**Kick-off: brushless AC servo motor, 5 Nm class**

We supply drives to builders of packaging machines, who want the matching motor from the same source. They bolt it to their own frames and expect any replacement to fit without rework. We need a brushless AC servo motor with built-in absolute position feedback, 1,500 a year.

**Ratings.** 5 Nm continuous at stall, 15 Nm peak, 3000 rpm and 1.1 kW output. Our drive gives three phases at up to 460 V and limits the peak to 8.5 A. The motor is bolted to a metal plate 300 mm square or larger, in air at 40 °C. No cooling air or water is available.

**Fits.**
- Flange FF115 to IEC 72-1: pilot 95 j6, four M8 screws on a 115 mm circle.
- Shaft end 19 j6, nominally 40 mm long, with a 6 mm key.
- Separate power and feedback receptacles with the size 16 bayonet of MIL-DTL-26482. Customers' cables run forward along the motor to the machine's frame.
- Feedback as our drive reads it: 1024 sine and cosine cycles a turn, absolute over 4096 turns, RS-485, 7 to 12 V.

**Room.** At most 330 mm behind the mounting face, 135 mm wide, and 120 mm from shaft axis to top. At most 14 kg, so that one fitter can lift it.

**Duty.** Belt pull of 450 N at the middle of the shaft end, with a 2 kg pulley. Bearings to last 20,000 hours at full speed. Any mounting position. Machines are hosed down: IP65.

**Service.** The feedback unit must be replaceable without disturbing rotor or bearings.

**Cost.** Works cost of 350 euros. We are a motor winding and machining shop. Tooling must pay for itself within five years of this volume, and two winders place all coils by hand.

## Design

**What the ratings ask for**

- 5 Nm at a 60 mm bore over a 120 mm stack is a mean shear of 5 / (π × 0.06 × 0.12 × 0.03) = 7.4 kPa. That is within reach of cheap magnets.
- 1.1 kW at 3000 rpm needs only 1100 / 314 = 3.5 Nm, so stall torque sets the heat.
- Belt and pulley pull 470 N, 19.9 mm in front of the mounting face.

**Torque from cheap magnets**

1. *Direct drive.* A 2:1 reducer would halve the motor's torque, but the motor would turn at 6000 rpm and add gears, backlash and another seal. The rotor drives the shaft end directly.

2. *Ferrite magnets.* Rare-earth magnets would shorten the stack. The ferrite motor is 299 mm long behind the face where 330 is allowed, so the shorter stack buys nothing and the cost aim decides. The magnets are 8 mm thick. With 0.5 mm of air and a 0.5 mm glass band, the gap sees about 0.46 × 8 / 9 = 0.41 T.

3. *Three staggered rows.* Each of four poles has three 40 mm magnets. Rows step by 5 degrees, which spreads them over one 15 degree slot pitch and cuts cogging. Spring pins set the spacing. Adhesive and the band hold each magnet against about 120 N at 3000 rpm (0.052 kg × 0.0233 m × 314²).

4. *Twelve coils.* A double-layer winding in 24 slots needs 24 coils, or 36,000 a year for two winders. A single layer needs half. Each coil has 88 turns of 0.75 mm wire, and four in series make a phase of about 6 ohm cold. I estimate 5.1 Nm at 2.84 A and 15 Nm at 8.5 A.

5. *Voltage.* Hot, the motor makes 5.1 × 314 / (√3 × 2.84) = 326 V between lines. Ferrite is almost a quarter stronger cold, which gives about 400 V. That leaves 60 V for the winding's own drop, still to be worked out.

**Getting 200 W out of a closed case**

6. *Heat path.* Copper loses 3 × 2.84² × 6 × 1.37 = 199 W hot. The stack is shrunk into a finned aluminium housing on retaining compound, and the flange passes heat to the plate. I estimate 115 °C in the winding. Insulation is class H, and a thermal switch in each phase opens at 155 °C.

7. *Three-piece case.* One deep casting would need draft: 2 degrees over the housing's 174 mm is 6 mm a side to bore away. An extruded housing between two cast bells has no draft and gets its fins and screw ports from the die. Four M5 × 230 screws clamp the three. At 5 kN each, friction holds 4 × 5000 × 0.15 × 0.058 = 174 Nm against 15.

8. *Stator grip when hot.* The 0.1 mm shrink is gone after 0.1 / (108 × 11.5 × 10⁻⁶) = 80 K of common heating. Two 4 mm pins in a notch of the stack then take the peak torque, about 140 N each.

**A shaft that stays put while the case grows**

9. *Bearings.* A 6205 in front is fixed, because the belt pulls there and the shaft end must keep its place. It carries 470 × 256.9 / 217.5 = 555 N, plus about 14 N of rotor. With a 14 kN rating, (14,000 / 569)³ million turns is about 83,000 hours. A 6203 at the rear slides: between the bearings the case outgrows the shaft by 0.15 mm at 60 K. A wave washer preloads it with 100 N.

10. *Shaft.* C45, 19 mm at the output and 25 mm at the front bearing. Bending reaches about 12.5 MPa at the inner end of the 22 mm seal seat. Tripled for the notch it is 38 MPa, where C45 bears about 240 in rotating bending.

11. *Shaft seal.* Its lip points outward, so that water presses it onto the shaft.

**Cables forward, water out**

12. *Junction box.* Receptacles standing upright on the case would end 76 mm above the axis. The 44 mm left is too little for a straight plug and a cable bend. A box on the rear bell turns both receptacles toward the machine, 86.5 mm above the axis. Its two compartments part power from feedback.

13. *Encoder in its own chamber.* A 5 mm bulkhead separates the bought encoder from the winding. The encoder comes out after the rear cover, its plug and three screws.

14. *Plugged leads.* Stator leads end in sockets that pass through grommets in the bulkhead, so the box and rear bell come off without cutting a wire. The fourth power pin is earthed to the bulkhead.

15. *Static seals.* O-rings sit on the three case spigots, inside the circle of the tie and cover screws. The box has sponge gaskets in recesses, squeezed 35 %, with the screws clamping metal on metal.

**Making, at 1,500 a year**

- Front bell, rear bell, cover, box: A356, gravity die cast. Pressure dies would hardly pay back. Draft is 1 to 2 degrees on most walls; seats and joint faces are machined.
- Housing: 6063-T6, extruded, sawn; both registers and the stator seat bored in one holding.
- Laminations: M400-50A, 351,000 sheets a year, which pays for a progressive die. The stack is welded and ground outside.
- Shaft: C45, turned, all seats ground in one holding.
- Rotor core (42CrMo4) and magnet rings (6061-T6): turned and reamed.
- Lid and side plate (5052), keeper (C45): laser cut, no die.
- Gaskets and nameplate: cut on steel-rule dies.
- Bought: bearings, seal, encoder, receptacles, magnets, wire, insulation, plugs, switches, screws.

**Assembly**

1. Stack and weld the sheets, line the slots, draw in the phases with paper between them, add switches and sockets, lace and varnish.
2. Lower the housing over the stator at 150 °C, its pins in the notch.
3. Fit grommets, O-ring and wave washer to the rear bell; put it on over the sockets.
4. Seat the front bearing in its open bell and screw down the keeper.
5. Build the rotor, band, balance and magnetise it. Press on the rear bearing and the front bell, then fit the circlip through the seal's seat.
6. Guide the rotor in; tighten the tie screws.
7. Fit and align the encoder, then box, receptacles, earth lead and plugs.
8. Close side plate, lid and cover; press in the greased shaft seal; add key and nameplate.

**Check against the brief**

- 5 Nm continuous: to be tested. The estimate of 5.1 leaves 2 %, and only on the plate; in free air the motor must be derated. At standstill one phase can carry 4 A and make 133 W of the 199; its temperature must be calculated first, and may call for a longer stack.
- 15 Nm peak at 8.5 A: to be tested. Cold magnets see an estimated 395 kA/m at their edges and bear 430 at 20 °C, so the drive's limit must hold. Ferrite bears less when colder: the buyer must name the coldest start, and the magnets may need thickening.
- 3000 rpm, 1.1 kW at 460 V: to be tested; about 400 V cold leaves modest headroom.
- Flange, pilot, receptacles, feedback signals: met.
- Shaft end: diameter and key met, length open. It stands out 39.8 mm, but a pulley can use 36.6 mm before the shoulder, which IEC 72-1 puts level with the face. The shoulder and the seal must move back, or the buyer agree.
- Length behind the face 299 mm, width 121 mm, axis to top 106.5 mm: met.
- Mass: 12.7 kg estimated, met; to be weighed.
- Belt load and bearing life: met for fatigue, with over 60,000 hours even with the shaft down, where preload and weight together push 147 N along it; grease life at temperature to be tested, and first read from the maker's chart.
- Any position: met for the bearings; the front bearing is held both ways. Heat and sealing are to be tested shaft up and down.
- IP65: to be tested. One M3 screw holds the lid, which is quick to open but presses the gaskets least at the lid's ends.
- Encoder replacement: met; the new unit must be aligned.
- 350 euros and tooling payback: not costed; quotes must show both. Placing 9,000 coils a year per winder must be timed. Ferrite, gravity dies, the extrusion and the single-layer winding serve the cost aim.

design.py (build123d, millimetres) builds the pieces and their assembly, and ends with product, the parts list, where each made piece names the folder of its shop programs. Its other words: bodies: what moves as one, the first standing still; joins: how the copies of a body hold; joints: a tree, each at 0 in the pose drawn; cables: drawn only; order: each copy with the way it comes from, and how far; show: about six seconds of the product at work; stands: false if it is held, hung or bolted down; mounted: what a wall, door or bench holds; in_place: wound, tied or threaded where it sits; yearly: how many are made in a year; spec: the ratings, loads, sizes and flows of such a product; drives: what moves each axis; tools: tool points with their payload. Part 1 of 2:

FILE: design.py
"""Brushless AC servo motor, 5 Nm, 3000 rpm, 460 V, with a multi-turn encoder and a junction box.

Pieces on the motor's axis are built along their own Z, which runs from the shaft end to the rear;
their X points to the far side and their Y up. A station is a distance behind the mounting face.
"""

import functools
import math

from build123d import *
from build123d import SkipClean


# ---- Frame: a square with scalloped corners round a 108 mm stator
FRAME = 121
HALF = FRAME / 2
LAND = 33  # half of the flat between two scallops
SCALLOP_R = 28.5
SCALLOP_AT = (HALF + LAND) / math.sqrt(2) + math.sqrt(SCALLOP_R ** 2 - (HALF - LAND) ** 2 / 2)  # its centre, on the diagonal
CORE_D = 116  # the round under the fins
GROOVES, GROOVE_PITCH, GROOVE_W, GROOVE_DRAFT = 7, 6, 3, 4
GROOVE_REACH = 7  # past the round under the outermost groove
GROOVE_ROOT_R = 0.8  # in the castings
LAND_R = 0.8  # the die's radii of 0.4 on the fins are left off
FRONT_L, HOUSING_L, REAR_L, COVER_T = 56, 174, 63, 6
REAR_AT = FRONT_L + HOUSING_L
COVER_AT = REAR_AT + REAR_L
DRAFT = 2
LEAD_IN = 0.5

# ---- Mounting face: IEC 72-1 flange FF115, pilot 95 j6, shaft 19 j6 x 40
FLANGE_T, FLANGE_BACK, FLANGE_R = 11.2, 12, 16  # thick at the screws' seats, and as cast round them
BOLT_CIRCLE, BOLT_HOLE = 115, 10
BOLT_SEAT, SEAT_ROOM = 16.5, 3  # for ISO 7089 M8 washers
PILOT_D, PILOT_H = 95, 3
RECESS_D, RECESS_DEPTH = 84, 1
OUTPUT_D, OUTPUT_L = 19, 39.8
SHOULDER_AT = -PILOT_H - 0.2  # a pulley is drawn against it, clear of the pilot, the recess and the seal
KEY_W, KEY_L = 6, 30  # DIN 6885 form A
KEYWAY_W, KEYWAY_L, KEYWAY_DEPTH, KEYWAY_AT = 5.98, 30.7, 3.5, -20.5
KEY_ANGLE = -30
END_TAP = (6, 18, 22)  # thread, its depth, the drill's depth
CENTRES = (8, 5.5)  # mouths of the two 60 degree centre holes

# ---- Joints of the case
TIE = (-25, 53.5)  # one of four, set like a pinwheel
TIE_HOLE, TIE_SINK_D, TIE_SINK = 5.5, 10, 10
TIE_L, TIE_THREAD, TIE_TAP, TIE_PORT = 230, 22, (5, 12, 16), 6
DOWEL = (25, 53.5)
DOWEL_D, DOWEL_L, DOWEL_SEAT, DOWEL_HOLE, DOWEL_ROOM = 4, 12, 7, 4.3, 7
CORD, RING_GROOVE_W, RING_GROOVE_DEPTH = 2, 2.7, 1.6  # O-rings squeezed by 20 %
REGISTER_D, REGISTER_L, SPIGOT_L, SPIGOT_PLAY = 108.2, 7, 6, 0.04
REAR_REGISTER_D = 107.2  # smaller than the stator's seat, so that one bar bores both registers and the seat
SPIGOT_BORE, SPIGOT_FLARE = 100, 1.5
TAP_DRILL = {3: 2.5, 4: 3.3, 5: 4.2, 6: 5}
CLEAR = {3: 3.4, 4: 4.5}
SUNK_HEAD = 2.24  # ISO 10642 head, in thread diameters

# ---- Front bell
POCKET_AT, POCKET_R, POCKET_ROOT_R, COLLAR_AT = 31.5, 9, 1.5, 50
SEAM_BEVEL = 25  # degrees, on the pockets' walls where they meet the housing
GROOVES_AT, RUN_OUT, FRONT_RELIEF = 13.5, 30, 3
WEB_AT, BELL_BORE, FRONT_HUB_D, CAST_R = 6, 87, 65, 3
SEAL = (22, 35, 7)  # DIN 3760: shaft, outside, width
SEAL_AT, SEAL_STOP_D, SEAL_CHAMFER, SEAL_PRESS = -1.5, 32, 1, 0.08
FRONT_BEARING, FRONT_BEARING_AT = (25, 52, 15, 33.6), 12  # 6205: bore, outside, width, inner ring
CLIP_ROOM_D, CLIP_ROOM_AT = 44, 8
KEEPER_AT = FRONT_BEARING_AT + FRONT_BEARING[2]
HUB_FACE = KEEPER_AT - 0.1  # the outer ring stands proud, so that the keeper grips it
KEEPER_D, KEEPER_BORE, KEEPER_T, KEEPER_CIRCLE = 80, 44, 3, 68
KEEPER_BOSS_D, KEEPER_TAP, RIB_W, RIB_H = 11, (4, 11, 14), 5, 23.5
KEEPER_PLAY = 0.3  # in its pilot, which is turned in the three ribs

# ---- Rear bell and cover, from the seam behind the housing
PAD_W, PAD_BEVEL = 100, (2, 4)
REAR_RELIEFS = (2, 5)
REAR_BEARING, REAR_BEARING_AT = (17, 40, 12, 24.4), 1  # 6203
WAVE = (31, 39, 0.5, 3)  # wave washer: bore, outside, strip, waves
WAVE_ROOM, WAVE_SQUEEZE = 2, 0.3
BULKHEAD_AT = REAR_BEARING_AT + REAR_BEARING[2] + WAVE_ROOM
BULKHEAD_T, REAR_HUB_D, SHAFT_WAY_D, CHAMBER_D = 5, 51, 26, 93
CHAMBER_AT = BULKHEAD_AT + BULKHEAD_T
WINDOW, WINDOW_X, WINDOW_R = (31, 24), 22.5, 4  # two lead ways through the pad
GROMMET_R, GROMMET_ANGLES = 37.5, (60, 150)  # power, thermal switch
GROMMET = (11, 14, 17, 1.5)  # bore, groove, outside, lip
EARTH_R, EARTH_ANGLE, TERMINAL_T = 37.5, 28, 0.8
LOCK_WASHER = (4.3, 9, 0.5)  # DIN 137 for M4, pressed flat
COVER_REGISTER_D, COVER_BORE, COVER_WEB = 95.2, 85, 4
COVER_CIRCLE, COVER_TAP = 105, (4, 12, 15)
JACK_THREAD = 4  # two of the cover's own screws, run into these holes, lift it off its O-ring
NAMEPLATE, NAMEPLATE_Y = (46, 16, 0.25), 46

# ---- Junction box, from the middle of its underside; X along the motor, Z up
BOX_AT = 262
BOX_L, BOX_W, BOX_H, BOX_R, BOX_DRAFT = 34, 95, 45, 3.5, 1
WALL_STOCK = 1.5  # cast on the front and back walls, and milled off
FOOT_L, FOOT_W, FOOT_T, FOOT_R = 54, 96, 6, 3
FOOT_SCREWS, FOOT_TAP = (45, 86), (4, 12, 15)
BOX_WALL, WALL_TAP = 9, (3, 6, 7.5)  # thick enough to keep the tapped holes blind
LID_L, LID_W, LID_T, LID_R, LID_SCREW_X = 31, 90.5, 3, 3, 10
REBATE, REBATE_PLAY, LID_TAP = 2, 0.25, (3, 8, 10)
ROOM, ROOM_Y, ROOM_R = (BOX_L - 2 * BOX_WALL, 35), 24.5, 3  # each of the two compartments
SIDE_PLATE, SIDE_PLATE_T, SIDE_SCREWS = (78, 33), 3, (68, 23)
GASKET_T, GASKET_GAP = 2, 1.3  # sponge, squeezed by 35 % in a recess; the screws clamp metal on metal
BOX_GASKET, WALL_GASKET_D = (LID_L, LID_W - 2 * ROOM_Y), 28.5

# ---- Receptacles: bayonet barrel and square flange of MIL-DTL-26482, size 16
SOCKET_Y, SOCKET_Z = 20, 26
SOCKET_FLANGE, SOCKET_FLANGE_T, SOCKET_R, SOCKET_SCREWS = 31, 2.4, 3, 24.6
BARREL_D, BARREL_BORE, BARREL_L = 25.4, 22, 15.5
LUG_D, LUG_H, LUG_AT = 2, 1.3, 4
TAIL_D, TAIL_L, TAIL_HOLE, INSERT_D = 22, 6, 22.5, 19
CRIMP_L, CRIMP_WALL, INSERT_L = 3, 0.3, 12  # the crimp barrels lie in wells of the insert, 11 mm of creepage from the shell
POWER_FACE, POWER_TIP, POWER_PIN_D, POWER_PIN_R = -10, -13.5, 2.8, 5.7
SPARE_D, SPARE_R = 1.8, 8
FEEDBACK_FACE, FEEDBACK_TIP, FEEDBACK_PIN_D = -SOCKET_FLANGE_T, -9, 1.2
FEEDBACK_RINGS = ((1, 0), (5, 3.9), (11, 7.6))  # pins, radius

# ---- Stator: 24 slots, 4 poles
STATOR_D, STATOR_BORE, SHRINK = 108, 60, 0.1
STACK_L, STACK_AT = 120, 83
SHEET_T, SHEETS = 0.5, 234  # a stacking factor of 0.975: the rest is the sheets' insulating coat
SHEET_PITCH = (STACK_L - SHEET_T) / (SHEETS - 1)
HOUSING_BORE = 105.5  # as extruded; none of it is left
SLOTS, TOOTH_W, SLOT_MOUTH, TIP_H, SLOT_FROM, SLOT_TO = 24, 2.6, 2.2, 0.8, 31.8, 46
SLOT_ANGLE = 360 / SLOTS
WELD_GROOVES, WELD_GROOVE_R = 4, 2
# Two pins in the housing's wall run in a notch of the stack: they clock it, and take its torque when the case is hot
PIN_D, PIN_L, PIN_PRESS, PIN_PLAY = 4, 6, 0.02, 0.1
PIN_ANGLE, PIN_TIP, NOTCH_FLOOR = 315, 52.2, 52
PIN_STATIONS = (STACK_AT + 20, STACK_AT + STACK_L - 20)
LINER_T, CUFF, WEDGE_T, WEDGE_LAP, BARRIER_T, VARNISH = 0.25, 4, 0.3, 3, 0.25, 0.04
COIL_FROM = SLOT_FROM + WEDGE_T + 2 * VARNISH
POLES, COIL_SPAN, COIL_GAP = 4, 5, 0.5  # the gap in degrees
# The end turns lie in three rings, one inside the other, on a 45 degree cone; under it each leg fans out to its own ring.
# Heights count from the stack's face. The copper keeps 3 mm from housing, bells and rotor.
TURN_IN, TURN_OUT, OVERHANG = 32, 50, 34
TIERS = {"U": (15, 44, TURN_OUT, 23, 5),  # angle of a pair of slots, radii, height, bevel
         "V": (75, 38, 43.75, 28, 1.5),
         "W": (45, TURN_IN, 37.75, OVERHANG, 1)}
FAN_OUT, FAN_TOP, BARRIER_LAP = 47, 18, 1
WRAP_T, WRAP_LAP, TAPE_W, TAPE_T, LACES = 0.25, 3, 2.4, 0.25, 12
SWITCH, SWITCH_ANGLES = (3.5, 6.5, 10), {"U": 105, "W": 135, "V": 165}  # one in each phase
STAR_D, STAR_L, STAR_R, STAR_ANGLE = 5, 12, 35, 210
# The stator's two sockets stand on the rear end turns, and reach through the bulkhead
LEAD_SOCKET_D, LEAD_SOCKET_L, LEAD_PLUG_L = 10, 15, 9
POWER_NOSE, THERMAL_NOSE, NOSE_L = 7, 5, 5

# ---- Rotor
AIR_GAP, BAND_T, MAGNET_T = 0.5, 0.5, 8
MAGNETS_D = STATOR_BORE - 2 * (AIR_GAP + BAND_T)
ROTOR_CORE_D, GLUE_LINE = MAGNETS_D - 2 * MAGNET_T, 0.05
MAGNET_ARC, MAGNET_CROWN, MAGNET_EDGE, MAGNET_ROWS, STAGGER = 78, 50, 6.5, 3, 5
MAGNET_L = STACK_L / MAGNET_ROWS
END_GAP, MAGNET_RING_T = 0.5, 6
SPACER, SPACER_SEAT = (2.4, 4, 8), 4  # ISO 8752 spring pins between the magnets: bore, outside, length
ROTOR_CORE_L, ROTOR_CORE_AT = STACK_L + 2 * END_GAP, STACK_AT - END_GAP
ROTOR_AT, ROTOR_L = ROTOR_CORE_AT - MAGNET_RING_T, ROTOR_CORE_L + 2 * MAGNET_RING_T
SHOULDER_D, ROTOR_SEAT_D, ROTOR_PRESS, NECK_D, JOURNAL_PRESS = 31, 25, 0.04, 21, 0.01
JOURNAL_AT = 8
CLIP = (23.9, 1.2, 1.3)  # DIN 471 groove for 25: its diameter, ring, its width
CLIP_WALL, CLIP_GAP = 2.4, 2
STUB_D, STUB_PLAY, STUB_FROM, STUB_TO, STUB_TAP = 9.52, 0.02, 244, 269, (4, 11, 14)

# ---- Encoder, from the bulkhead's rear face
ENCODER_D, ENCODER_AT, ENCODER_L = 58, 4, 34
HUB_D, HUB_AT, HUB_FLOOR = 14, 2, 12
TETHER_T, TETHER_W, TETHER_CIRCLE = 0.8, 10, 72
PLUG, PLUG_AT, PLUG_DEPTH = (5, 9, 10), (-13, 29, 14.5), 4  # size and place of its nose


# ======== Helpers

def tan(degrees):
    return math.tan(math.radians(degrees))


def polar(r, degrees):
    return r * math.cos(math.radians(degrees)), r * math.sin(math.radians(degrees))


def turned(point, degrees):
    return polar(math.hypot(*point), math.degrees(math.atan2(point[1], point[0])) + degrees)


def grid(dx, dy):
    return [(sx * dx / 2, sy * dy / 2) for sx, sy in ((1, 1), (-1, 1), (-1, -1), (1, -1))]


UPRIGHT = (Align.CENTER, Align.CENTER, Align.MIN)
TIES = [turned(TIE, 90 * k) for k in range(4)]
BOLTS = [polar(BOLT_CIRCLE / 2, 45 + 90 * k) for k in range(4)]
KEEPER_SCREWS = [polar(KEEPER_CIRCLE / 2, 90 + 120 * k) for k in range(3)]
COVER_SCREWS = [polar(COVER_CIRCLE / 2, 45 + 90 * k) for k in range(4)]
COVER_JACKS = [polar(COVER_CIRCLE / 2, 180 * k) for k in range(2)]
TETHER_SCREWS = [polar(TETHER_CIRCLE / 2, 180 * k) for k in range(2)]
GROMMETS = [polar(GROMMET_R, a) for a in GROMMET_ANGLES]
EARTH = polar(EARTH_R, EARTH_ANGLE)
PAD_SCREWS = [(y, BOX_AT - REAR_AT + x) for x, y in grid(*FOOT_SCREWS)]  # across and along the rear bell
SOCKET_HOLES = [(side * SOCKET_Y + y, z) for side in (1, -1) for y, z in grid(SOCKET_SCREWS, SOCKET_SCREWS)]
SIDE_HOLES = grid(*SIDE_SCREWS)
POWER_PINS = [polar(POWER_PIN_R, 45 + 90 * k) for k in range(4)]
FEEDBACK_PINS = [polar(r, 90 + 360 / n * k) for n, r in FEEDBACK_RINGS for k in range(n)]
MAGNET_PLACES = [(row * MAGNET_L, 360 / POLES * k + STAGGER * (row - 1)) for row in range(MAGNET_ROWS) for k in range(POLES)]  # along the stack, angle
SPACER_PLACES = [(END_GAP + z + MAGNET_L / 2, angle + 180 / POLES) for z, angle in MAGNET_PLACES]  # along the rotor's core, angle


def section(points, rounds=(), radius=0):
    """A half section of (radius, z) points, to be revolved about Z; the corners listed are rounded."""
    with BuildSketch(Plane.XZ) as sketch:
        with BuildLine():
            Polyline(*points, close=True)
        make_face()
        if rounds:
            fillet([sketch.vertices().sort_by_distance((*points[k], 0))[0] for k in rounds], radius)
    return sketch.sketch


def ring_section(bore, outside, length, edge=0):
    """A ring from z = 0, with all four edges broken."""
    a, b, e = bore / 2, outside / 2, edge
    if not e:
        return section([(a, 0), (b, 0), (b, length), (a, length)])
    return section([(a, e), (a + e, 0), (b - e, 0), (b, e), (b, length - e), (b - e, length), (a + e, length), (a, length - e)])


def spigot_line(register, seam, way):
    """The outside of a spigot, from the seam to its tip, with the O-ring's groove and a lead-in."""
    r, root, land = (register - SPIGOT_PLAY) / 2, register / 2 - RING_GROOVE_DEPTH, (SPIGOT_L - RING_GROOVE_W) / 2
    line = [(r, 0), (r, land), (root, land), (root, SPIGOT_L - land), (r, SPIGOT_L - land), (r, SPIGOT_L - LEAD_IN), (r - LEAD_IN, SPIGOT_L)]
    return [(x, seam + way * z) for x, z in line]


def flare_line(tip, way):
    """The mouth of a bell's spigot, which is opened to clear the end turns."""
    return [(SPIGOT_BORE / 2 + SPIGOT_FLARE, tip), (SPIGOT_BORE / 2 - LEAD_IN, tip - way * (SPIGOT_FLARE + LEAD_IN))]


def flare_section(tip, way):
    mouth, throat = flare_line(tip, way)
    return section([(0, mouth[1]), mouth, throat, (0, throat[1])])


@functools.cache
def blind_hole(d, depth, thread=0, thread_depth=0, tip=140):
    """A drilled hole from z = 0 downward, ending in the drill's point, with its thread if it has one."""
    mouth = [(thread / 2, -thread_depth), (thread / 2, 0)] if thread else []
    with BuildPart() as hole:
        revolve(section([(0, 0), (0, -depth - d / 2 / tan(tip / 2)), (d / 2, -depth), (d / 2, -thread_depth), *mouth]), Axis.Z)
    return hole.part


def tapped(thread, thread_depth, depth):
    return blind_hole(TAP_DRILL[thread], depth, thread, thread_depth)


def facing_front(points, z):
    return [Location((*p, z), (180, 0, 0)) for p in points]


def facing_rear(points, z):
    return [Location((*p, z)) for p in points]


def facing_out(r, angle, z=0):
    return Pos(*polar(r, angle), z) * Rot(Z=angle) * Rot(Y=90)


# ======== Case

def scalloped_square():
    with BuildSketch() as sketch:
        Rectangle(FRAME, FRAME)
        with PolarLocations(SCALLOP_AT, 4, 45):
            Circle(SCALLOP_R, mode=Mode.SUBTRACT)
    return sketch.sketch


def fin_grooves(start, end, reliefs, run_out=0):
    """The room between the fins of a bell's top side, and the reliefs where the fins stop short of a seam."""
    top = Plane((0, HALF, 0), x_dir=(1, 0, 0), z_dir=(0, -1, 0))
    with BuildPart() as room:
        with BuildSketch(Plane.XY.offset(start)) as grooves:
            with Locations((0, HALF - GROOVE_REACH / 2)), GridLocations(GROOVE_PITCH, 0, GROOVES, 1):
                Trapezoid(GROOVE_W, GROOVE_REACH, 90 - GROOVE_DRAFT, rotation=180)
            Circle(CORE_D / 2, mode=Mode.SUBTRACT)
            fillet(grooves.vertices().filter_by(lambda v: v.Y < HALF - 1), GROOVE_ROOT_R)
        extrude(amount=end - start)
        for a, b in reliefs:
            with BuildSketch(top):
                with Locations((0, (a + b) / 2)):
                    Rectangle((GROOVES - 1) * GROOVE_PITCH + GROOVE_W, b - a)
            extrude(amount=GROOVE_REACH, taper=GROOVE_DRAFT)
        if run_out:
            split(bisect_by=Plane((0, HALF, start), z_dir=(0, tan(run_out), 1)))
        Cylinder(CORE_D / 2, 4 * end, mode=Mode.SUBTRACT)
    return room.part


def front_bell_body(stock=0):
    """The front bell's outside, with stock on both end faces."""
    end, deep = FRONT_L + stock, HALF - POCKET_AT
    with BuildPart() as body:
        with BuildSketch(Plane.XY.offset(FLANGE_BACK)):
            Rectangle(FRAME, FRAME)
        extrude(amount=end - FLANGE_BACK)
        # Pockets behind the corners, for the mounting screws; their floors and the flange's back are drafted
        with BuildPart(mode=Mode.PRIVATE) as pocket:
            with BuildSketch() as corner:
                Polygon((POCKET_AT, POCKET_AT + deep * tan(1)), (HALF, POCKET_AT), (HALF, HALF), (POCKET_AT, HALF), align=None)
                fillet(corner.vertices().sort_by_distance((0, 0, 0))[0], POCKET_R)
            extrude(amount=end)
            split(bisect_by=Plane((HALF, 0, FLANGE_BACK), z_dir=(tan(1), 0, 1)))
            fillet(pocket.faces().sort_by(Axis.Z)[0].edges().filter_by(lambda e: max((e @ 0.5).X, (e @ 0.5).Y) < HALF - 1), POCKET_ROOT_R)
            with BuildSketch(Plane.XY.offset(FRONT_L - FRONT_RELIEF)):
                add(corner.sketch)
            extrude(amount=FRONT_RELIEF + stock, taper=-SEAM_BEVEL)
            with BuildSketch(Plane.XY.offset(FLANGE_BACK)):
                Rectangle(FRAME, FRAME)
                RectangleRounded(FRAME, FRAME, FLANGE_R, mode=Mode.SUBTRACT)
            extrude(amount=2 * POCKET_ROOT_R)
            mirror(about=Plane.XZ)
            mirror(about=Plane.YZ)
        add(pocket.part, mode=Mode.SUBTRACT)
        # Round collar before the seam
        revolve(section([(0, COLLAR_AT - CORE_D / 2 * tan(3)), (CORE_D / 2, COLLAR_AT), (CORE_D / 2, end), (0, end)]), Axis.Z)
        with PolarLocations(0, 4):
            add(fin_grooves(GROOVES_AT, end + 1, [(FRONT_L - FRONT_RELIEF, end + 1)], RUN_OUT), mode=Mode.SUBTRACT)
        with BuildSketch(Plane.XY.offset(FLANGE_BACK)):
            RectangleRounded(FRAME, FRAME, FLANGE_R)
        extrude(amount=-FLANGE_BACK - stock, taper=1.5)
    return body.part


def front_bell_room(stock=0):
    """The cast hollow round the bearing hub, with the keeper's three bosses and their ribs."""
    hub, top, wall, tip = FRONT_HUB_D / 2, HUB_FACE + stock, BELL_BORE / 2, FRONT_L + SPIGOT_L
    with BuildPart() as room:
        revolve(section([(0, top), (hub - stock * tan(DRAFT), top), (hub + (HUB_FACE - WEB_AT) * tan(DRAFT), WEB_AT), (wall, WEB_AT),
                         (wall + (FRONT_L - 3 - WEB_AT) * tan(DRAFT), FRONT_L - 3), (SPIGOT_BORE / 2 - SPIGOT_L * tan(DRAFT), FRONT_L),
                         (SPIGOT_BORE / 2 + stock * tan(DRAFT), tip + stock), (0, tip + stock)], (2, 3, 4, 5), CAST_R), Axis.Z)
        with BuildSketch(Plane.XY.offset(WEB_AT)):
            with Locations(KEEPER_SCREWS):
                Circle(KEEPER_BOSS_D / 2 + (HUB_FACE - WEB_AT) * tan(DRAFT))
        extrude(amount=top - WEB_AT, taper=DRAFT, mode=Mode.SUBTRACT)
        with BuildSketch(Plane.XY.offset(WEB_AT)):
            with PolarLocations(wall, 3, 90):
                Rectangle(2.5 * RIB_W, RIB_W + 2 * RIB_H * tan(DRAFT))
        extrude(amount=RIB_H, taper=DRAFT, mode=Mode.SUBTRACT)
    return room.part


def front_bore_lines():
    """The recess and the seal's seat, from the front; the bearing's seat and the circlip's room, from the rear."""
    floor, seal, seat, stop = RECESS_DEPTH - PILOT_H, SEAL[1] / 2, FRONT_BEARING[1] / 2, SEAL_AT + SEAL[2]
    return ([(RECESS_D / 2, -PILOT_H), (RECESS_D / 2, floor), (seal + SEAL_CHAMFER, floor), (seal, floor + SEAL_CHAMFER), (seal, stop), (SEAL_STOP_D / 2, stop)],
            [(seat + LEAD_IN, HUB_FACE), (seat, HUB_FACE - LEAD_IN), (seat, FRONT_BEARING_AT), (CLIP_ROOM_D / 2, FRONT_BEARING_AT),
             (CLIP_ROOM_D / 2, CLIP_ROOM_AT), (SEAL_STOP_D / 2, CLIP_ROOM_AT)])


def keeper_pilot_line():
    """The three ribs stand above the hub's face, and are bored to centre the keeper."""
    pilot, top = (KEEPER_D + KEEPER_PLAY) / 2, WEB_AT + RIB_H
    return [(pilot + LEAD_IN, top), (pilot, top - LEAD_IN), (pilot, HUB_FACE), (KEEPER_CIRCLE / 2, HUB_FACE)]


def make_front_bell():
    from_front, from_rear = front_bore_lines()
    with BuildPart() as bell:
        add(front_bell_body())
        revolve(section([(0, 0), (PILOT_D / 2, 0), (PILOT_D / 2, LEAD_IN - PILOT_H), (PILOT_D / 2 - LEAD_IN, -PILOT_H), (0, -PILOT_H)]), Axis.Z)
        revolve(section([(0, FRONT_L), *spigot_line(REGISTER_D, FRONT_L, 1), (0, FRONT_L + SPIGOT_L)]), Axis.Z)
        add(front_bell_room(), mode=Mode.SUBTRACT)
        revolve(section([(0, -PILOT_H), *from_front, *from_rear[::-1], (0, HUB_FACE)]), Axis.Z, mode=Mode.SUBTRACT)
        revolve(section([(KEEPER_CIRCLE / 2, WEB_AT + RIB_H), *keeper_pilot_line()]), Axis.Z, mode=Mode.SUBTRACT)
        revolve(flare_section(FRONT_L + SPIGOT_L, 1), Axis.Z, mode=Mode.SUBTRACT)
        with Locations(BOLTS):
            Cylinder(BOLT_HOLE / 2, FLANGE_T, align=UPRIGHT, mode=Mode.SUBTRACT)
        with Locations(facing_rear(BOLTS, FLANGE_T)):
            Cylinder(BOLT_SEAT / 2, SEAT_ROOM, align=UPRIGHT, mode=Mode.SUBTRACT)
        with Locations(facing_front(TIES, 0)):
            CounterBoreHole(TIE_HOLE / 2, TIE_SINK_D / 2, TIE_SINK, FRONT_L)
        with Locations(facing_rear(KEEPER_SCREWS, HUB_FACE)):
            add(tapped(*KEEPER_TAP), mode=Mode.SUBTRACT)
        with Locations((*DOWEL, FRONT_L)):
            add(blind_hole(DOWEL_D, DOWEL_SEAT + 1), mode=Mode.SUBTRACT)
    return bell.part


def housing_profile():
    """The extruded section, with the stator's bore and the four ports of the tie screws."""
    with BuildSketch() as profile:
        add(scalloped_square())
        fillet(profile.vertices(), LAND_R)
        with BuildSketch(mode=Mode.SUBTRACT):
            with PolarLocations(HALF - GROOVE_REACH / 2, 4), GridLocations(0, GROOVE_PITCH, 1, GROOVES):
                Trapezoid(GROOVE_W, GROOVE_REACH, 90 - GROOVE_DRAFT, rotation=90)
            Circle(CORE_D / 2, mode=Mode.SUBTRACT)
        Circle(HOUSING_BORE / 2, mode=Mode.SUBTRACT)
        with Locations(TIES):
            Circle(TIE_PORT / 2, mode=Mode.SUBTRACT)
    return profile.sketch


def housing_bore_lines():
    """Both registers and the stator's seat with its shoulder, from the front; the lead-in at the rear."""
    front, rear, shoulder = REGISTER_D / 2, REAR_REGISTER_D / 2, STACK_AT + STACK_L - FRONT_L
    return ([(front + LEAD_IN, 0), (front, 2 * LEAD_IN), (front, REGISTER_L), (STATOR_D / 2, REGISTER_L + LEAD_IN), (STATOR_D / 2, shoulder), (rear, shoulder)],
            [(rear + LEAD_IN, HOUSING_L), (rear, HOUSING_L - 2 * LEAD_IN)])


def make_housing():
    from_front, from_rear = housing_bore_lines()
    with BuildPart() as housing:
        extrude(housing_profile(), amount=HOUSING_L)
        revolve(section([(0, 0), *from_front, *from_rear[::-1], (0, HOUSING_L)]), Axis.Z, mode=Mode.SUBTRACT)
        with Locations(facing_front([DOWEL], 0) + facing_rear([DOWEL], HOUSING_L)):
            add(blind_hole(DOWEL_HOLE, DOWEL_ROOM), mode=Mode.SUBTRACT)
        with Locations([facing_out(PIN_TIP, PIN_ANGLE, station - FRONT_L) for station in PIN_STATIONS]):
            Cylinder((PIN_D - PIN_PRESS) / 2, 2 * PIN_L, align=UPRIGHT, mode=Mode.SUBTRACT)
    return housing.part


def rear_bell_body(stock=0):
    """The rear bell's outside, with stock on both end faces and on the pad."""
    side, (inward, down), past = PAD_W / 2, PAD_BEVEL, stock + 1
    top = side - inward - stock * inward / down
    with BuildPart() as body:
        with BuildSketch(Plane.XY.offset(-stock)):
            add(scalloped_square())
            Polygon((side, 0), (side, HALF - down), (top, HALF + stock), (-top, HALF + stock), (-side, HALF - down), (-side, 0), align=None)
        extrude(amount=REAR_L + 2 * stock)
        with PolarLocations(0, 3, 90, 270):
            add(fin_grooves(-past, REAR_L + past, [(-past, REAR_RELIEFS[0]), (REAR_L - REAR_RELIEFS[1], REAR_L + past)]), mode=Mode.SUBTRACT)
    return body.part


def rear_bell_room(stock=0):
    """The cast hollow round the bearing hub, in front of the bulkhead."""
    hub, wall, face = REAR_HUB_D / 2, SPIGOT_BORE / 2, REAR_BEARING_AT - stock
    with BuildPart() as room:
        revolve(section([(0, face), (hub - stock * tan(DRAFT), face), (hub + (BULKHEAD_AT - REAR_BEARING_AT) * tan(DRAFT), BULKHEAD_AT),
                         (wall - (BULKHEAD_AT + SPIGOT_L) * tan(DRAFT), BULKHEAD_AT), (wall + stock * tan(DRAFT), -SPIGOT_L - stock),
                         (0, -SPIGOT_L - stock)], (2, 3), CAST_R), Axis.Z)
    return room.part


def pad_windows(stock=0):
    """Two cored ways from the encoder's chamber up to the box: power on the far side, feedback on the near."""
    grow = stock * tan(DRAFT)
    with BuildPart() as ways:
        with BuildSketch(Plane((0, HALF + stock, BOX_AT - REAR_AT), x_dir=(1, 0, 0), z_dir=(0, -1, 0))):
            with GridLocations(2 * WINDOW_X, 0, 2, 1):
                RectangleRounded(WINDOW[0] + 2 * grow, WINDOW[1] + 2 * grow, WINDOW_R + grow)
        extrude(amount=HALF + stock - CHAMBER_D / 5, taper=DRAFT)
    return ways.part


def rear_bore_lines():
    """The bearing's seat, from the front; the cover's register and the encoder's chamber, from the rear."""
    seat, register, chamber = REAR_BEARING[1] / 2, COVER_REGISTER_D / 2, CHAMBER_D / 2
    return ([(seat + LEAD_IN, REAR_BEARING_AT), (seat, REAR_BEARING_AT + 2 * LEAD_IN), (seat, BULKHEAD_AT), (SHAFT_WAY_D / 2, BULKHEAD_AT)],
            [(register + LEAD_IN, REAR_L), (register, REAR_L - 2 * LEAD_IN), (register, REAR_L - REGISTER_L), (chamber, REAR_L - REGISTER_L),
             (chamber, CHAMBER_AT), (SHAFT_WAY_D / 2, CHAMBER_AT)])


def make_rear_bell():
    from_front, from_rear = rear_bore_lines()
    with BuildPart() as bell:
        add(rear_bell_body())
        revolve(section([(0, 0), *spigot_line(REAR_REGISTER_D, 0, -1), (0, -SPIGOT_L)]), Axis.Z)
        add(rear_bell_room(), mode=Mode.SUBTRACT)
        revolve(flare_section(-SPIGOT_L, -1), Axis.Z, mode=Mode.SUBTRACT)
        revolve(section([(0, REAR_BEARING_AT), *from_front, *from_rear[::-1], (0, REAR_L)]), Axis.Z, mode=Mode.SUBTRACT)
        add(pad_windows(), mode=Mode.SUBTRACT)
        for points, d in ((GROMMETS, GROMMET[1]), (TETHER_SCREWS, 3), ([EARTH], 4)):
            with Locations(facing_rear(points, BULKHEAD_AT)):
                Cylinder(d / 2, BULKHEAD_T, align=UPRIGHT, mode=Mode.SUBTRACT)
        with Locations(facing_front(TIES, 0)):
            add(tapped(*TIE_TAP), mode=Mode.SUBTRACT)
        with Locations(facing_front([DOWEL], 0)):
            add(blind_hole(DOWEL_D, DOWEL_SEAT + 1), mode=Mode.SUBTRACT)
        with Locations(facing_rear(COVER_SCREWS, REAR_L)):
            add(tapped(*COVER_TAP), mode=Mode.SUBTRACT)
        with Locations([Location((x, HALF, z), (-90, 0, 0)) for x, z in PAD_SCREWS]):
            add(tapped(*FOOT_TAP), mode=Mode.SUBTRACT)
    return bell.part


def make_rear_cover():
    rim, floor = CORE_D / 2, COVER_T - COVER_WEB
    with BuildPart() as cover:
        revolve(section([(0, floor), (COVER_BORE / 2 - (floor + SPIGOT_L) * tan(DRAFT), floor), (COVER_BORE / 2, -SPIGOT_L),
                         *spigot_line(COVER_REGISTER_D, 0, -1)[::-1], (rim, 0), (rim, COVER_T - LEAD_IN),
                         (rim - LEAD_IN, COVER_T), (0, COVER_T)], (1,), CAST_R), Axis.Z)
        with Locations(facing_rear(COVER_SCREWS, COVER_T)):
            CounterSinkHole(CLEAR[4] / 2, 4 * SUNK_HEAD / 2, COVER_T, 90)
        with Locations(facing_rear(COVER_JACKS, COVER_T)):
            Hole(JACK_THREAD / 2, COVER_T)
    return cover.part


def make_nameplate():
    with BuildPart() as plate:
        with BuildSketch():
            RectangleRounded(*NAMEPLATE[:2], 2)
        extrude(amount=NAMEPLATE[2])
    return plate.part


# ======== Junction box

def box_body(stock=0):
    """The box on its foot as cast, with stock under it and on its rim."""
    with BuildPart() as body:
        with BuildSketch(Plane.XY.offset(FOOT_T)):
            RectangleRounded(FOOT_L, FOOT_W, FOOT_R)
        extrude(amount=-FOOT_T - stock, taper=DRAFT)
        with BuildSketch(Plane.XY.offset(FOOT_T)):
            RectangleRounded(BOX_L + 2 * WALL_STOCK, BOX_W, BOX_R)
        extrude(amount=BOX_H + stock - FOOT_T, taper=BOX_DRAFT)
    return body.part


def box_rooms(stock=0):
    """Two compartments, which keep the phases away from the encoder's wires."""
    grow = stock * tan(BOX_DRAFT)
    with BuildPart() as rooms:
        with BuildSketch(Plane.XY.offset(BOX_H + stock)):
            with GridLocations(0, 2 * ROOM_Y, 1, 2):
                RectangleRounded(ROOM[0] + 2 * grow, ROOM[1] + 2 * grow, ROOM_R + grow)
        extrude(amount=-BOX_H - 2 * stock, taper=BOX_DRAFT)
    return rooms.part


def make_junction_box():
    front, back = (Plane((side * BOX_L / 2, 0, SOCKET_Z), x_dir=(0, side, 0), z_dir=(side, 0, 0)) for side in (-1, 1))
    with BuildPart() as box:
        add(box_body())
        add(box_rooms(), mode=Mode.SUBTRACT)
        for face, screws in ((front, SOCKET_HOLES), (back, SIDE_HOLES)):
            with BuildSketch(face):
                with Locations((0, FOOT_T - SOCKET_Z)):
                    Rectangle(FOOT_W, BOX_H, align=(Align.CENTER, Align.MIN))
            extrude(amount=BOX_WALL, mode=Mode.SUBTRACT)
            with Locations(face):
                with GridLocations(2 * SOCKET_Y, 0, 2, 1):
                    CounterBoreHole(TAIL_HOLE / 2, WALL_GASKET_D / 2 + REBATE_PLAY, GASKET_GAP, BOX_WALL + 2)
                with Locations(screws):
                    add(tapped(*WALL_TAP), mode=Mode.SUBTRACT)
        with BuildSketch(Plane.XY.offset(BOX_H)):
            RectangleRounded(LID_L + 2 * REBATE_PLAY, LID_W + 2 * REBATE_PLAY, LID_R + REBATE_PLAY)
        extrude(amount=-REBATE, mode=Mode.SUBTRACT)
        # A gasket's recess round each compartment, in the foot and under the lid, which is clamped on the land between them
        with BuildSketch(Plane.XY, Plane.XY.offset(BOX_H - REBATE - GASKET_GAP)):
            with GridLocations(0, 2 * ROOM_Y, 1, 2):
                RectangleRounded(BOX_GASKET[0] + 2 * REBATE_PLAY, BOX_GASKET[1] + 2 * REBATE_PLAY, LID_R + REBATE_PLAY)
        extrude(amount=GASKET_GAP, mode=Mode.SUBTRACT)
        with Locations((LID_SCREW_X, 0, BOX_H - REBATE)):
            add(tapped(*LID_TAP), mode=Mode.SUBTRACT)
        with Locations(grid(*FOOT_SCREWS)):
            Cylinder(CLEAR[4] / 2, FOOT_T, align=UPRIGHT, mode=Mode.SUBTRACT)
    return box.part


def make_lid():
    with BuildPart() as lid:
        with BuildSketch():
            RectangleRounded(LID_L, LID_W, LID_R)
        extrude(amount=LID_T)
        with Locations((LID_SCREW_X, 0, LID_T)):
            CounterSinkHole(CLEAR[3] / 2, 3 * SUNK_HEAD / 2, LID_T, 90)
    return lid.part


def plate(size, radius, thickness, holes=(), d=0):
    """A flat rounded plate with its screw holes."""
    with BuildPart() as flat:
        with BuildSketch():
            RectangleRounded(*size, radius)
            for place in holes:
                with Locations(place):
                    Circle(d / 2, mode=Mode.SUBTRACT)
        extrude(amount=thickness)
    return flat.part


def make_side_plate():
    return plate(SIDE_PLATE, SOCKET_R, SIDE_PLATE_T, SIDE_HOLES, CLEAR[3])


def make_box_gasket():
    with BuildPart() as gasket:
        with BuildSketch():
            RectangleRounded(*BOX_GASKET, LID_R)
            RectangleRounded(*ROOM, ROOM_R, mode=Mode.SUBTRACT)
        extrude(amount=GASKET_T)
    return gasket.part


def make_wall_gasket():
    return ring(TAIL_HOLE, WALL_GASKET_D, GASKET_T)


@functools.cache
def make_receptacle_shell():
    """From the flange's back; the barrel points to -Z."""
    with BuildPart() as shell:
        with BuildSketch():
            RectangleRounded(SOCKET_FLANGE, SOCKET_FLANGE, SOCKET_R)
            Circle(INSERT_D / 2, mode=Mode.SUBTRACT)
            with GridLocations(SOCKET_SCREWS, SOCKET_SCREWS, 2, 2):
                Circle(CLEAR[3] / 2, mode=Mode.SUBTRACT)
        extrude(amount=-SOCKET_FLANGE_T)
        revolve(section([(BARREL_BORE / 2, -SOCKET_FLANGE_T), (BARREL_D / 2, -SOCKET_FLANGE_T), (BARREL_D / 2, 0.3 - BARREL_L),
                         (BARREL_D / 2 - 0.3, -BARREL_L), (BARREL_BORE / 2, -BARREL_L)]), Axis.Z)
        revolve(ring_section(INSERT_D, TAIL_D, TAIL_L), Axis.Z)
        # Three bayonet lugs; a wide master keyway on top and four narrow ones
        with Locations((0, 0, LUG_AT - BARREL_L)), PolarLocations(BARREL_D / 2, 3, 30):
            Cylinder(LUG_D / 2, 2 * LUG_H, rotation=(0, 90, 0))
        with BuildSketch(Plane.XY.offset(-BARREL_L)):
            for angle, width in ((90, 3.2), (-5, 1.6), (-55, 1.6), (185, 1.6), (230, 1.6)):
                with PolarLocations(BARREL_BORE / 2, 1, angle):
                    Rectangle(1.4, width)
        extrude(amount=BARREL_L - SOCKET_FLANGE_T, mode=Mode.SUBTRACT)
    return shell.part


def receptacle_insert(face, pins, d, spares=()):
    with BuildPart() as insert:
        with Locations((0, 0, -SOCKET_FLANGE_T)):
            Cylinder(INSERT_D / 2, SOCKET_FLANGE_T + INSERT_L, align=UPRIGHT)
        if face < -SOCKET_FLANGE_T:
            with Locations((0, 0, face)):
                Cylinder(BARREL_BORE / 2, -SOCKET_FLANGE_T - face, align=UPRIGHT)
        with Locations(facing_rear(pins, INSERT_L)):
            CounterBoreHole(d / 2, d / 2 + CRIMP_WALL, INSERT_L - TAIL_L, INSERT_L - face)
        for place in spares:
            with Locations((*place, face)):
                Hole(SPARE_D / 2, 5)
    return insert.part


def make_power_insert():
    """Four pins; the four small cavities of the brake option stay empty."""
    return receptacle_insert(POWER_FACE, POWER_PINS, POWER_PIN_D, [polar(SPARE_R, 90 * k) for k in range(4)])


def make_feedback_insert():
    return receptacle_insert(FEEDBACK_FACE, FEEDBACK_PINS, FEEDBACK_PIN_D)


def contact(d, tip):
    with BuildPart() as pin:
        revolve(section([(0, tip), (d / 2, tip), (d / 2, TAIL_L), (d / 2 + CRIMP_WALL, TAIL_L), (d / 2 + CRIMP_WALL, TAIL_L + CRIMP_L), (0, TAIL_L + CRIMP_L)], (1,), 0.4 * d), Axis.Z)
    return pin.part


def make_power_pin():
    return contact(POWER_PIN_D, POWER_TIP)


def make_feedback_pin():
    return contact(FEEDBACK_PIN_D, FEEDBACK_TIP)


# ======== Stator

def slot_half_width(x, inset=0):
    half = math.radians(SLOT_ANGLE / 2)
    return x * math.tan(half) - (TOOTH_W / 2 + inset) / math.cos(half)


def slot(start, inset=0):
    """One slot along +X between parallel teeth, from start to its round bottom."""
    half = math.radians(SLOT_ANGLE / 2)
    centre = (SLOT_TO + TOOTH_W / 2) / (1 + math.sin(half))
    r = SLOT_TO - centre - inset
    x, y, w = centre - r * math.sin(half), r * math.cos(half), slot_half_width(start, inset)
    with BuildSketch() as sketch:
        with BuildLine():
            Polyline((x, y), (start, w), (start, -w), (x, -y))
            ThreePointArc((x, -y), (centre + r, 0), (x, y))
        make_face()
    return sketch.sketch


def slot_punch():
    """A slot with its mouth between the tooth tips."""
    mouth, root, w = SLOT_MOUTH / 2, STATOR_BORE / 2 + TIP_H, slot_half_width(SLOT_FROM)
    with BuildSketch() as sketch:
        add(slot(SLOT_FROM))
        Polygon((root - 2, -mouth), (root, -mouth), (SLOT_FROM, -w), (SLOT_FROM, w), (root, mouth), (root - 2, mouth), align=None)
    return sketch.sketch


def lamination_blank(stock=0):
    """The sheet's rim, with the grooves that take the stack's weld seams and the notch for the housing's pins."""
    with BuildSketch() as blank:
        Circle((STATOR_D + SHRINK) / 2 + stock)
        with PolarLocations(STATOR_D / 2, WELD_GROOVES):
            Circle(WELD_GROOVE_R, mode=Mode.SUBTRACT)
        with PolarLocations(NOTCH_FLOOR + PIN_L / 2, 1, PIN_ANGLE):
            RectangleRounded(PIN_L, PIN_D + PIN_PLAY, 0.3, mode=Mode.SUBTRACT)
    return blank.sketch


def make_lamination():
    with BuildPart() as sheet:
        with BuildSketch():
            add(lamination_blank())
            Circle(STATOR_BORE / 2, mode=Mode.SUBTRACT)
            with PolarLocations(0, SLOTS, SLOT_ANGLE / 2):
                add(slot_punch(), mode=Mode.SUBTRACT)
        extrude(amount=SHEET_T)
    return sheet.part


def make_slot_liner():
    with BuildPart() as liner:
        with BuildSketch(Plane.XY.offset(-CUFF)):
            add(slot(SLOT_FROM + VARNISH, VARNISH))
            add(slot(SLOT_FROM, VARNISH + LINER_T), mode=Mode.SUBTRACT)
        extrude(amount=STACK_L + 2 * CUFF)
    return liner.part


def wedge_section(grow=0):
    """A U that shuts the slot's mouth, with its legs inside the liner."""
    back, tip, outside = SLOT_FROM + VARNISH - grow, SLOT_FROM + WEDGE_LAP + VARNISH + grow, LINER_T + 2 * VARNISH - grow
    floor, inside = back + WEDGE_T + 2 * grow, outside + WEDGE_T + 2 * grow
    half = [(x, slot_half_width(x, inset)) for x, inset in ((back, outside), (tip, outside), (tip, inside), (floor, inside))]
    with BuildSketch() as sketch:
        Polygon(*[(x, -y) for x, y in half], *half[::-1], align=None)
    return sketch.sketch


def make_slot_wedge():
    with BuildPart() as wedge:
        with BuildSketch(Plane.XY.offset(-CUFF)):
            add(wedge_section())
        extrude(amount=STACK_L + 2 * CUFF)
    return wedge.part


def on_cone(r, under=0):
    """A point of the cone that the end turns lie on, or so far under it."""
    return r, CUFF + TURN_OUT - r - under * math.sqrt(2)


def arc_of(half_section, angle):
    """A half section swept through an angle, evenly about +X."""
    with BuildPart() as arc:
        revolve(half_section.rotate(Axis.Z, -angle / 2), Axis.Z, angle)
    return arc.part


def coil(phase):
    """One of a phase's four coils, evenly about +X: through two slots five teeth apart, with its end turns in the phase's own ring.

    Its wires are drawn as one body, with corners where they bend.
    """
    _, inner, outer, top, bevel = TIERS[phase]
    span, pole, edge = COIL_SPAN * SLOT_ANGLE, 360 / POLES, on_cone(FAN_OUT, BARRIER_T)
    fan = section([(TURN_IN, CUFF), (FAN_OUT, CUFF), edge, (sum(edge) - FAN_TOP, FAN_TOP), (TURN_IN, FAN_TOP)])
    riser = section([(inner, CUFF), (outer, CUFF), (outer, top - bevel), (inner, top - bevel)])
    with BuildPart() as end_turn:
        add(arc_of(section([on_cone(inner), on_cone(outer), (outer, top - bevel), (outer - bevel, top), (inner, top)]), pole - COIL_GAP))
        with PolarLocations(0, 2, -span / 2, 2 * span):
            add(arc_of(fan, SLOT_ANGLE - COIL_GAP))
            add(arc_of(riser, SLOT_ANGLE - COIL_GAP))
    with BuildPart() as turns:
        with BuildSketch(Plane.XY.offset(-CUFF)):
            with PolarLocations(0, 2, -span / 2, 2 * span):
                add(slot(COIL_FROM, LINER_T + 2 * VARNISH))
                add(wedge_section(VARNISH), mode=Mode.SUBTRACT)
        extrude(amount=STACK_L + 2 * CUFF)
        add(end_turn.part.mirror(Plane.XY))
        with Locations((0, 0, STACK_L)):
            add(end_turn.part)
        # At the rear, neighbouring coils leave a hollow between them, in which a thermal switch is buried
        with Locations((0, 0, STACK_L + FAN_TOP - SWITCH[2])), PolarLocations(TURN_IN, 2, -pole / 2, 2 * pole):
            Box(2 * SWITCH[0], *SWITCH[1:], align=UPRIGHT, mode=Mode.SUBTRACT)
    return turns.part


def make_coil_u():
    return coil("U")


def make_coil_v():
    return coil("V")


def make_coil_w():
    return coil("W")


def barrier_collars():
    """The outer top edges of the two collars of paper, between U and V and between V and W."""
    return [(outer + BARRIER_T, top - bevel) for _, _, outer, top, bevel in (TIERS["V"], TIERS["W"])]


@functools.cache
def make_phase_barrier():
    """Paper wherever two phases meet at the rear end: under the rings, between the rings, and between the legs down to the stack.

    Its strips lap each other and are drawn as one body.
    """
    belt, lip = 2 * SLOT_ANGLE, TURN_IN - BARRIER_LAP
    with BuildSketch(Plane.XZ) as paper:
        Polygon(on_cone(TURN_IN), on_cone(TURN_IN, BARRIER_T), (TURN_OUT - BARRIER_T * math.sqrt(2), CUFF), on_cone(TURN_OUT), align=None)
        for r, top in barrier_collars():
            Polygon(on_cone(r - BARRIER_T), on_cone(r), (r, top), (r - BARRIER_T, top), align=None)
    tongue = paper.sketch + section([(lip, 0), (FAN_OUT, 0), (FAN_OUT, CUFF), on_cone(TURN_OUT), on_cone(lip)])
    with SkipClean(), BuildPart() as barrier:
        with PolarLocations(0, SLOTS // 2, TIERS["U"][0] + belt / 2):
            add(arc_of(tongue, COIL_GAP))
        for angle, inner, outer, _, _ in TIERS.values():
            window = section([(inner, 0), (outer, 0), (outer, OVERHANG), (inner, OVERHANG)])  # where the phase rises to its own ring
            with PolarLocations(0, POLES, angle):
                add(arc_of(paper.sketch - window, belt - COIL_GAP))
    return barrier.part


def make_front_phase_barrier():
    with SkipClean(), BuildPart() as barrier:
        add(make_phase_barrier())
        mirror(about=Plane.XY, mode=Mode.REPLACE)
    return barrier.part


def make_end_turn_wrap():
    """Tape round the outer ring, turned in over both its edges; from the stack's face."""
    shoulder, slant = TIERS["U"][3] - TIERS["U"][4], WRAP_T * tan(22.5)
    inside = [(TURN_OUT - WRAP_LAP, CUFF), (TURN_OUT, CUFF), (TURN_OUT, shoulder), (TURN_OUT - WRAP_LAP, shoulder + WRAP_LAP)]
    outside = [(r + out, z + up) for (r, z), (out, up) in zip(inside, ((0, -WRAP_T), (WRAP_T, -WRAP_T), (WRAP_T, slant), (WRAP_T, slant)))]
    with BuildPart() as wrap:
        revolve(section([*outside, *inside[::-1]]), Axis.Z)
    return wrap.part


def make_lacing():
    """Flat tape stitched round one end's turns, over the teeth; from the stack's face."""
    outer, under, shoulder = TURN_OUT + WRAP_T, CUFF - WRAP_T, TIERS["U"][3] - TIERS["U"][4] + WRAP_T * tan(22.5)
    bundle = [(TURN_IN, under), (outer, under), (outer, shoulder), *barrier_collars(), (TIERS["W"][2] - TIERS["W"][4], OVERHANG), (TURN_IN, OVERHANG)]
    with BuildPart() as stitch:
        with BuildSketch(Plane.XZ):
            Polygon(*bundle, align=None)
            offset(amount=TAPE_T, kind=Kind.INTERSECTION)
            Polygon(*bundle, align=None, mode=Mode.SUBTRACT)
        extrude(amount=TAPE_W / 2, both=True)
    with BuildPart() as lacing:
        with Locations((0, 0, OVERHANG - 2 * TAPE_W)):
            add(ring(2 * TURN_IN - 3 * TAPE_T, 2 * TURN_IN - TAPE_T, TAPE_W))
        with PolarLocations(0, LACES, SLOT_ANGLE):
            add(stitch.part)
    return lacing.part


def make_thermal_switch():
    with BuildPart() as capsule:
        Box(*SWITCH, align=(Align.MIN, Align.CENTER, Align.MAX))
        fillet(capsule.edges().filter_by(Axis.Z), 0.5)
    return capsule.part


def keyed_nose(d):
    with BuildSketch() as nose:
        Circle(d / 2)
        with Locations((d / 2, 0)):
            Rectangle(1.2, 1.6)
    return nose.sketch


def lead_socket(nose):
    """From its foot, where the leads enter from the sides; its bevel finds the grommet as the rear bell goes on."""
    with BuildPart() as socket:
        Cylinder(LEAD_SOCKET_D / 2, LEAD_SOCKET_L, align=UPRIGHT)
        chamfer(socket.edges().sort_by(Axis.Z)[-1], LEAD_IN)
        with BuildSketch(Plane.XY.offset(LEAD_SOCKET_L)):
            add(keyed_nose(nose))
        extrude(amount=-NOSE_L, mode=Mode.SUBTRACT)
    return socket.part


def lead_plug(nose):
    with BuildPart() as plug:
        Cylinder(LEAD_SOCKET_D / 2, LEAD_PLUG_L, align=UPRIGHT)
        extrude(keyed_nose(nose), amount=-NOSE_L)
    return plug.part


def make_stator_socket():
    return lead_socket(POWER_NOSE)


def make_stator_plug():
    return lead_plug(POWER_NOSE)


def make_thermal_socket():
    return lead_socket(THERMAL_NOSE)


def make_thermal_plug():
    return lead_plug(THERMAL_NOSE)


def make_star_point():
    """A closed-end crimp in its insulating cap; the wires enter at +Y."""
    with BuildPart() as cap:
        Cylinder(STAR_D / 2, STAR_L, rotation=(90, 0, 0))
        fillet(cap.edges().filter_by(GeomType.CIRCLE).sort_by(Axis.Y)[0], 2)
    return cap.part

# ======== Rotor

def shaft_line():
    """The shaft's outside as (radius, station), from the output end, with a lead-in at each seat."""
    c, r_out, r_seal, r_neck = LEAD_IN, OUTPUT_D / 2, SEAL[0] / 2, NECK_D / 2
    r_front, r_rear = (FRONT_BEARING[0] + JOURNAL_PRESS) / 2, (REAR_BEARING[0] + JOURNAL_PRESS) / 2
    r_seat, r_stub, r_shoulder = (ROTOR_SEAT_D + ROTOR_PRESS) / 2, (STUB_D - STUB_PLAY) / 2, SHOULDER_D / 2
    seat_end, rear = ROTOR_AT + ROTOR_L + 2, REAR_AT + REAR_BEARING_AT
    return [(r_out - c, -OUTPUT_L), (r_out, c - OUTPUT_L), (r_out, SHOULDER_AT), (r_seal - c, SHOULDER_AT), (r_seal, SHOULDER_AT + 2 * c), (r_seal, JOURNAL_AT),
            (r_front - c, JOURNAL_AT), (r_front, JOURNAL_AT + c), (r_front, KEEPER_AT), (r_shoulder, KEEPER_AT), (r_shoulder, ROTOR_AT),
            (r_seat, ROTOR_AT), (r_seat, seat_end - 3 * c), (r_seat - c, seat_end), (r_neck, seat_end), (r_neck, rear), (r_rear, rear),
            (r_rear, STUB_FROM - 2 * c), (r_rear - c, STUB_FROM), (r_stub, STUB_FROM), (r_stub, STUB_TO - c), (r_stub - c, STUB_TO)]


def make_shaft():
    front, rear = (d / 2 for d in CENTRES)
    with BuildPart() as shaft:
        revolve(section([(0, front / tan(30) - OUTPUT_L), (front, -OUTPUT_L), *shaft_line(), (rear, STUB_TO), (0, STUB_TO - rear / tan(30))]), Axis.Z)
        revolve(ring_section(CLIP[0], SHOULDER_D, CLIP[2]).moved(Pos(Z=FRONT_BEARING_AT - CLIP[2])), Axis.Z, mode=Mode.SUBTRACT)
        with BuildSketch(Plane((OUTPUT_D / 2, 0, KEYWAY_AT), x_dir=(0, 0, 1), z_dir=(-1, 0, 0))):
            SlotOverall(KEYWAY_L, KEYWAY_W)
        extrude(amount=KEYWAY_DEPTH, mode=Mode.SUBTRACT)
        with Locations(facing_front([(0, 0)], -OUTPUT_L)):
            add(tapped(*END_TAP), mode=Mode.SUBTRACT)
        with Locations((0, 0, STUB_TO)):
            add(tapped(*STUB_TAP), mode=Mode.SUBTRACT)
    return shaft.part


def make_key():
    with BuildPart() as key:
        with BuildSketch(Plane((0, 0, 0), x_dir=(0, 0, 1), z_dir=(1, 0, 0))):
            SlotOverall(KEY_L, KEY_W)
        extrude(amount=KEY_W)
        chamfer(key.edges().group_by(Axis.X)[0] + key.edges().group_by(Axis.X)[-1], 0.3)
    return key.part


def ring(bore, outside, length, edge=0):
    with BuildPart() as part:
        revolve(ring_section(bore, outside, length, edge), Axis.Z)
    return part.part


def make_rotor_core():
    """A pin in each gap between two magnets sets the poles' pitch and the rows' stagger."""
    with BuildPart() as core:
        revolve(ring_section(ROTOR_SEAT_D, ROTOR_CORE_D, ROTOR_CORE_L, LEAD_IN), Axis.Z)
        with Locations([facing_out(ROTOR_CORE_D / 2, angle, z) for z, angle in SPACER_PLACES]):
            add(blind_hole(SPACER[1], SPACER_SEAT, tip=118), mode=Mode.SUBTRACT)
    return core.part


def make_magnet_ring():
    """Fences the magnets in, carries the band's ends, and is spotted to balance the rotor."""
    return ring(ROTOR_SEAT_D, MAGNETS_D, MAGNET_RING_T, LEAD_IN)


def make_magnet():
    """A ferrite arc whose flanks fall away, so that the flux round the gap comes near a sine."""
    inner, outer, a, crown = ROTOR_CORE_D / 2 + GLUE_LINE, MAGNETS_D / 2, MAGNET_ARC / 2, MAGNET_CROWN / 2
    with BuildPart() as magnet:
        with BuildSketch():
            with BuildLine():
                CenterArc((0, 0), inner, -a, 2 * a)
                CenterArc((0, 0), outer, -crown, 2 * crown)
                for s in (-1, 1):
                    Polyline(polar(inner, s * a), polar(inner + MAGNET_EDGE, s * a), polar(outer, s * crown))
            make_face()
        extrude(amount=MAGNET_L)
    return magnet.part


def make_rotor_band():
    return ring(MAGNETS_D, MAGNETS_D + 2 * BAND_T, ROTOR_L - 2 * LEAD_IN)


def make_bearing_keeper():
    with BuildPart() as keeper:
        with BuildSketch():
            Circle(KEEPER_D / 2)
            Circle(KEEPER_BORE / 2, mode=Mode.SUBTRACT)
            with Locations(KEEPER_SCREWS):
                Circle(CLEAR[4] / 2, mode=Mode.SUBTRACT)
        extrude(amount=KEEPER_T)
    return keeper.part


# ======== Bought parts

def ball_track(size, play=0):
    """The room that a bearing's balls run in."""
    with BuildPart() as track:
        with Locations((0, 0, size[2] / 2)):
            Torus((size[0] + size[1]) / 4, 0.3 * (size[1] - size[0]) / 2 - play)
    return track.part


def inner_ring(size):
    with BuildPart() as part:
        revolve(ring_section(size[0], size[3], size[2], 0.3), Axis.Z)
        add(ball_track(size), mode=Mode.SUBTRACT)
    return part.part


def outer_ring(size):
    """With its balls and seals."""
    bore, rim, w = size[3] / 2 + 0.25, size[1] / 2, size[2]
    lip = rim - (size[3] - size[0]) / 2
    with BuildPart() as part:
        revolve(section([(bore, 0.3), (lip, 0.3), (lip, 0), (rim - 0.5, 0), (rim, 0.5), (rim, w - 0.5), (rim - 0.5, w), (lip, w), (lip, w - 0.3), (bore, w - 0.3)]), Axis.Z)
        add(ball_track(size, 0.05))
    return part.part


def make_circlip():
    """A flat wire ring without lugs, so that it goes in through the seal's seat."""
    with BuildPart() as clip:
        revolve(ring_section(CLIP[0], CLIP[0] + 2 * CLIP_WALL, CLIP[1]), Axis.Z)
        Box(CLIP[0], CLIP_GAP, CLIP[1], align=(Align.MIN, Align.CENTER, Align.MIN), mode=Mode.SUBTRACT)
    return clip.part


def make_wave_washer():
    """Drawn 0.3 higher than its room, which it presses on; free, it is 1 higher."""
    bore, outside, strip, waves = WAVE
    rise, steps = (WAVE_ROOM + WAVE_SQUEEZE - strip) / 2, 12 * waves
    rims = [Edge.make_spline([Vector(*polar(d / 2, 360 * k / steps), rise * (1 + math.cos(2 * math.pi * waves * k / steps))) for k in range(steps)], periodic=True)
            for d in (bore, outside)]
    with BuildPart() as washer:
        add(Solid.extrude(Face.make_surface_from_curves(*rims), (0, 0, strip)))
    return washer.part


def make_seal_case():
    """From the outer face: a cap guards the lip, which hangs on the back wall. Cap and case are drawn as one."""
    rim, w = (SEAL[1] + SEAL_PRESS) / 2, SEAL[2]
    with BuildPart() as case:
        revolve(section([(rim - 4, 0), (rim, 0), (rim, w - 0.5), (rim - 0.3, w), (rim - 4, w), (rim - 4, w - 0.8), (rim - 0.8, w - 0.8),
                         (rim - 0.8, 0.8), (rim - 4, 0.8)], (1,), 0.8), Axis.Z)
    return case.part


def make_seal_lip():
    """It points out of the motor, so that water or a gearbox's oil presses it onto the shaft; it is greased when fitted."""
    shaft, heel = SEAL[0] / 2, SEAL[1] / 2 - 4
    from_back = [(heel, 0.2), (heel, 0.8), (heel + 2, 0.8), (heel + 2, 1.6), (heel - 0.5, 1.6), (heel - 0.8, 4), (heel - 0.2, 6), (shaft + 0.7, 6.2),
                 (shaft - 0.2, 5.2), (shaft + 0.7, 3), (shaft + 0.7, 0.2)]
    with BuildPart() as lip:
        revolve(section([(r, SEAL[2] - z) for r, z in from_back]), Axis.Z)
    return lip.part


def o_ring(register):
    with BuildPart() as part:
        Torus(register / 2 - RING_GROOVE_DEPTH + CORD / 2, CORD / 2)
    return part.part


def make_grommet():
    """Pushed in from the rear, cone first; its flared mouth leads a socket of the stator in."""
    bore, groove, rim, lip = GROMMET[0] / 2, GROMMET[1] / 2, GROMMET[2] / 2, GROMMET[3]
    with BuildPart() as grommet:
        revolve(section([(bore, 0), (bore + 1, -lip), (groove - 0.2, -lip), (groove + 0.6, 0), (groove, 0), (groove, BULKHEAD_T), (rim, BULKHEAD_T), (rim, BULKHEAD_T + lip),
                         (bore, BULKHEAD_T + lip)]), Axis.Z)
    return grommet.part


def plug_nose():
    """The keyed outline of the encoder's plug, seen from above."""
    with BuildSketch(Plane(PLUG_AT, x_dir=(1, 0, 0), z_dir=(0, 1, 0))) as nose:
        Rectangle(PLUG[0], PLUG[2])
        with Locations((PLUG[0] / 2, 0)):
            Rectangle(1.6, 2)
    return nose.sketch


def make_encoder_body():
    rim = TETHER_CIRCLE / 2 + 4
    with BuildPart() as body:
        with Locations((0, 0, ENCODER_AT)):
            Cylinder(ENCODER_D / 2, ENCODER_L, align=UPRIGHT)
        chamfer(body.edges().sort_by(Axis.Z)[-1], 2)
        # Spring tether: two cranked ears
        revolve(section([(ENCODER_D / 2 - 3, ENCODER_AT), (ENCODER_D / 2 - 3, 0), (rim, 0), (rim, TETHER_T), (ENCODER_D / 2 - 3 + TETHER_T, TETHER_T),
                         (ENCODER_D / 2 - 3 + TETHER_T, ENCODER_AT)]), Axis.Z)
        with GridLocations(0, rim + TETHER_W, 1, 2):
            Box(2 * rim, rim, ENCODER_AT, align=UPRIGHT, mode=Mode.SUBTRACT)
        with Locations(TETHER_SCREWS):
            Hole(CLEAR[3] / 2)
        with Locations((PLUG_AT[0], PLUG_AT[1] + PLUG_DEPTH, PLUG_AT[2])):
            Box(PLUG[0] + 4, 12, PLUG[2] + 3, align=(Align.CENTER, Align.MAX, Align.CENTER))
        extrude(plug_nose(), amount=PLUG_DEPTH, mode=Mode.SUBTRACT)
        Hole(HUB_D / 2 + 0.1)
    return body.part
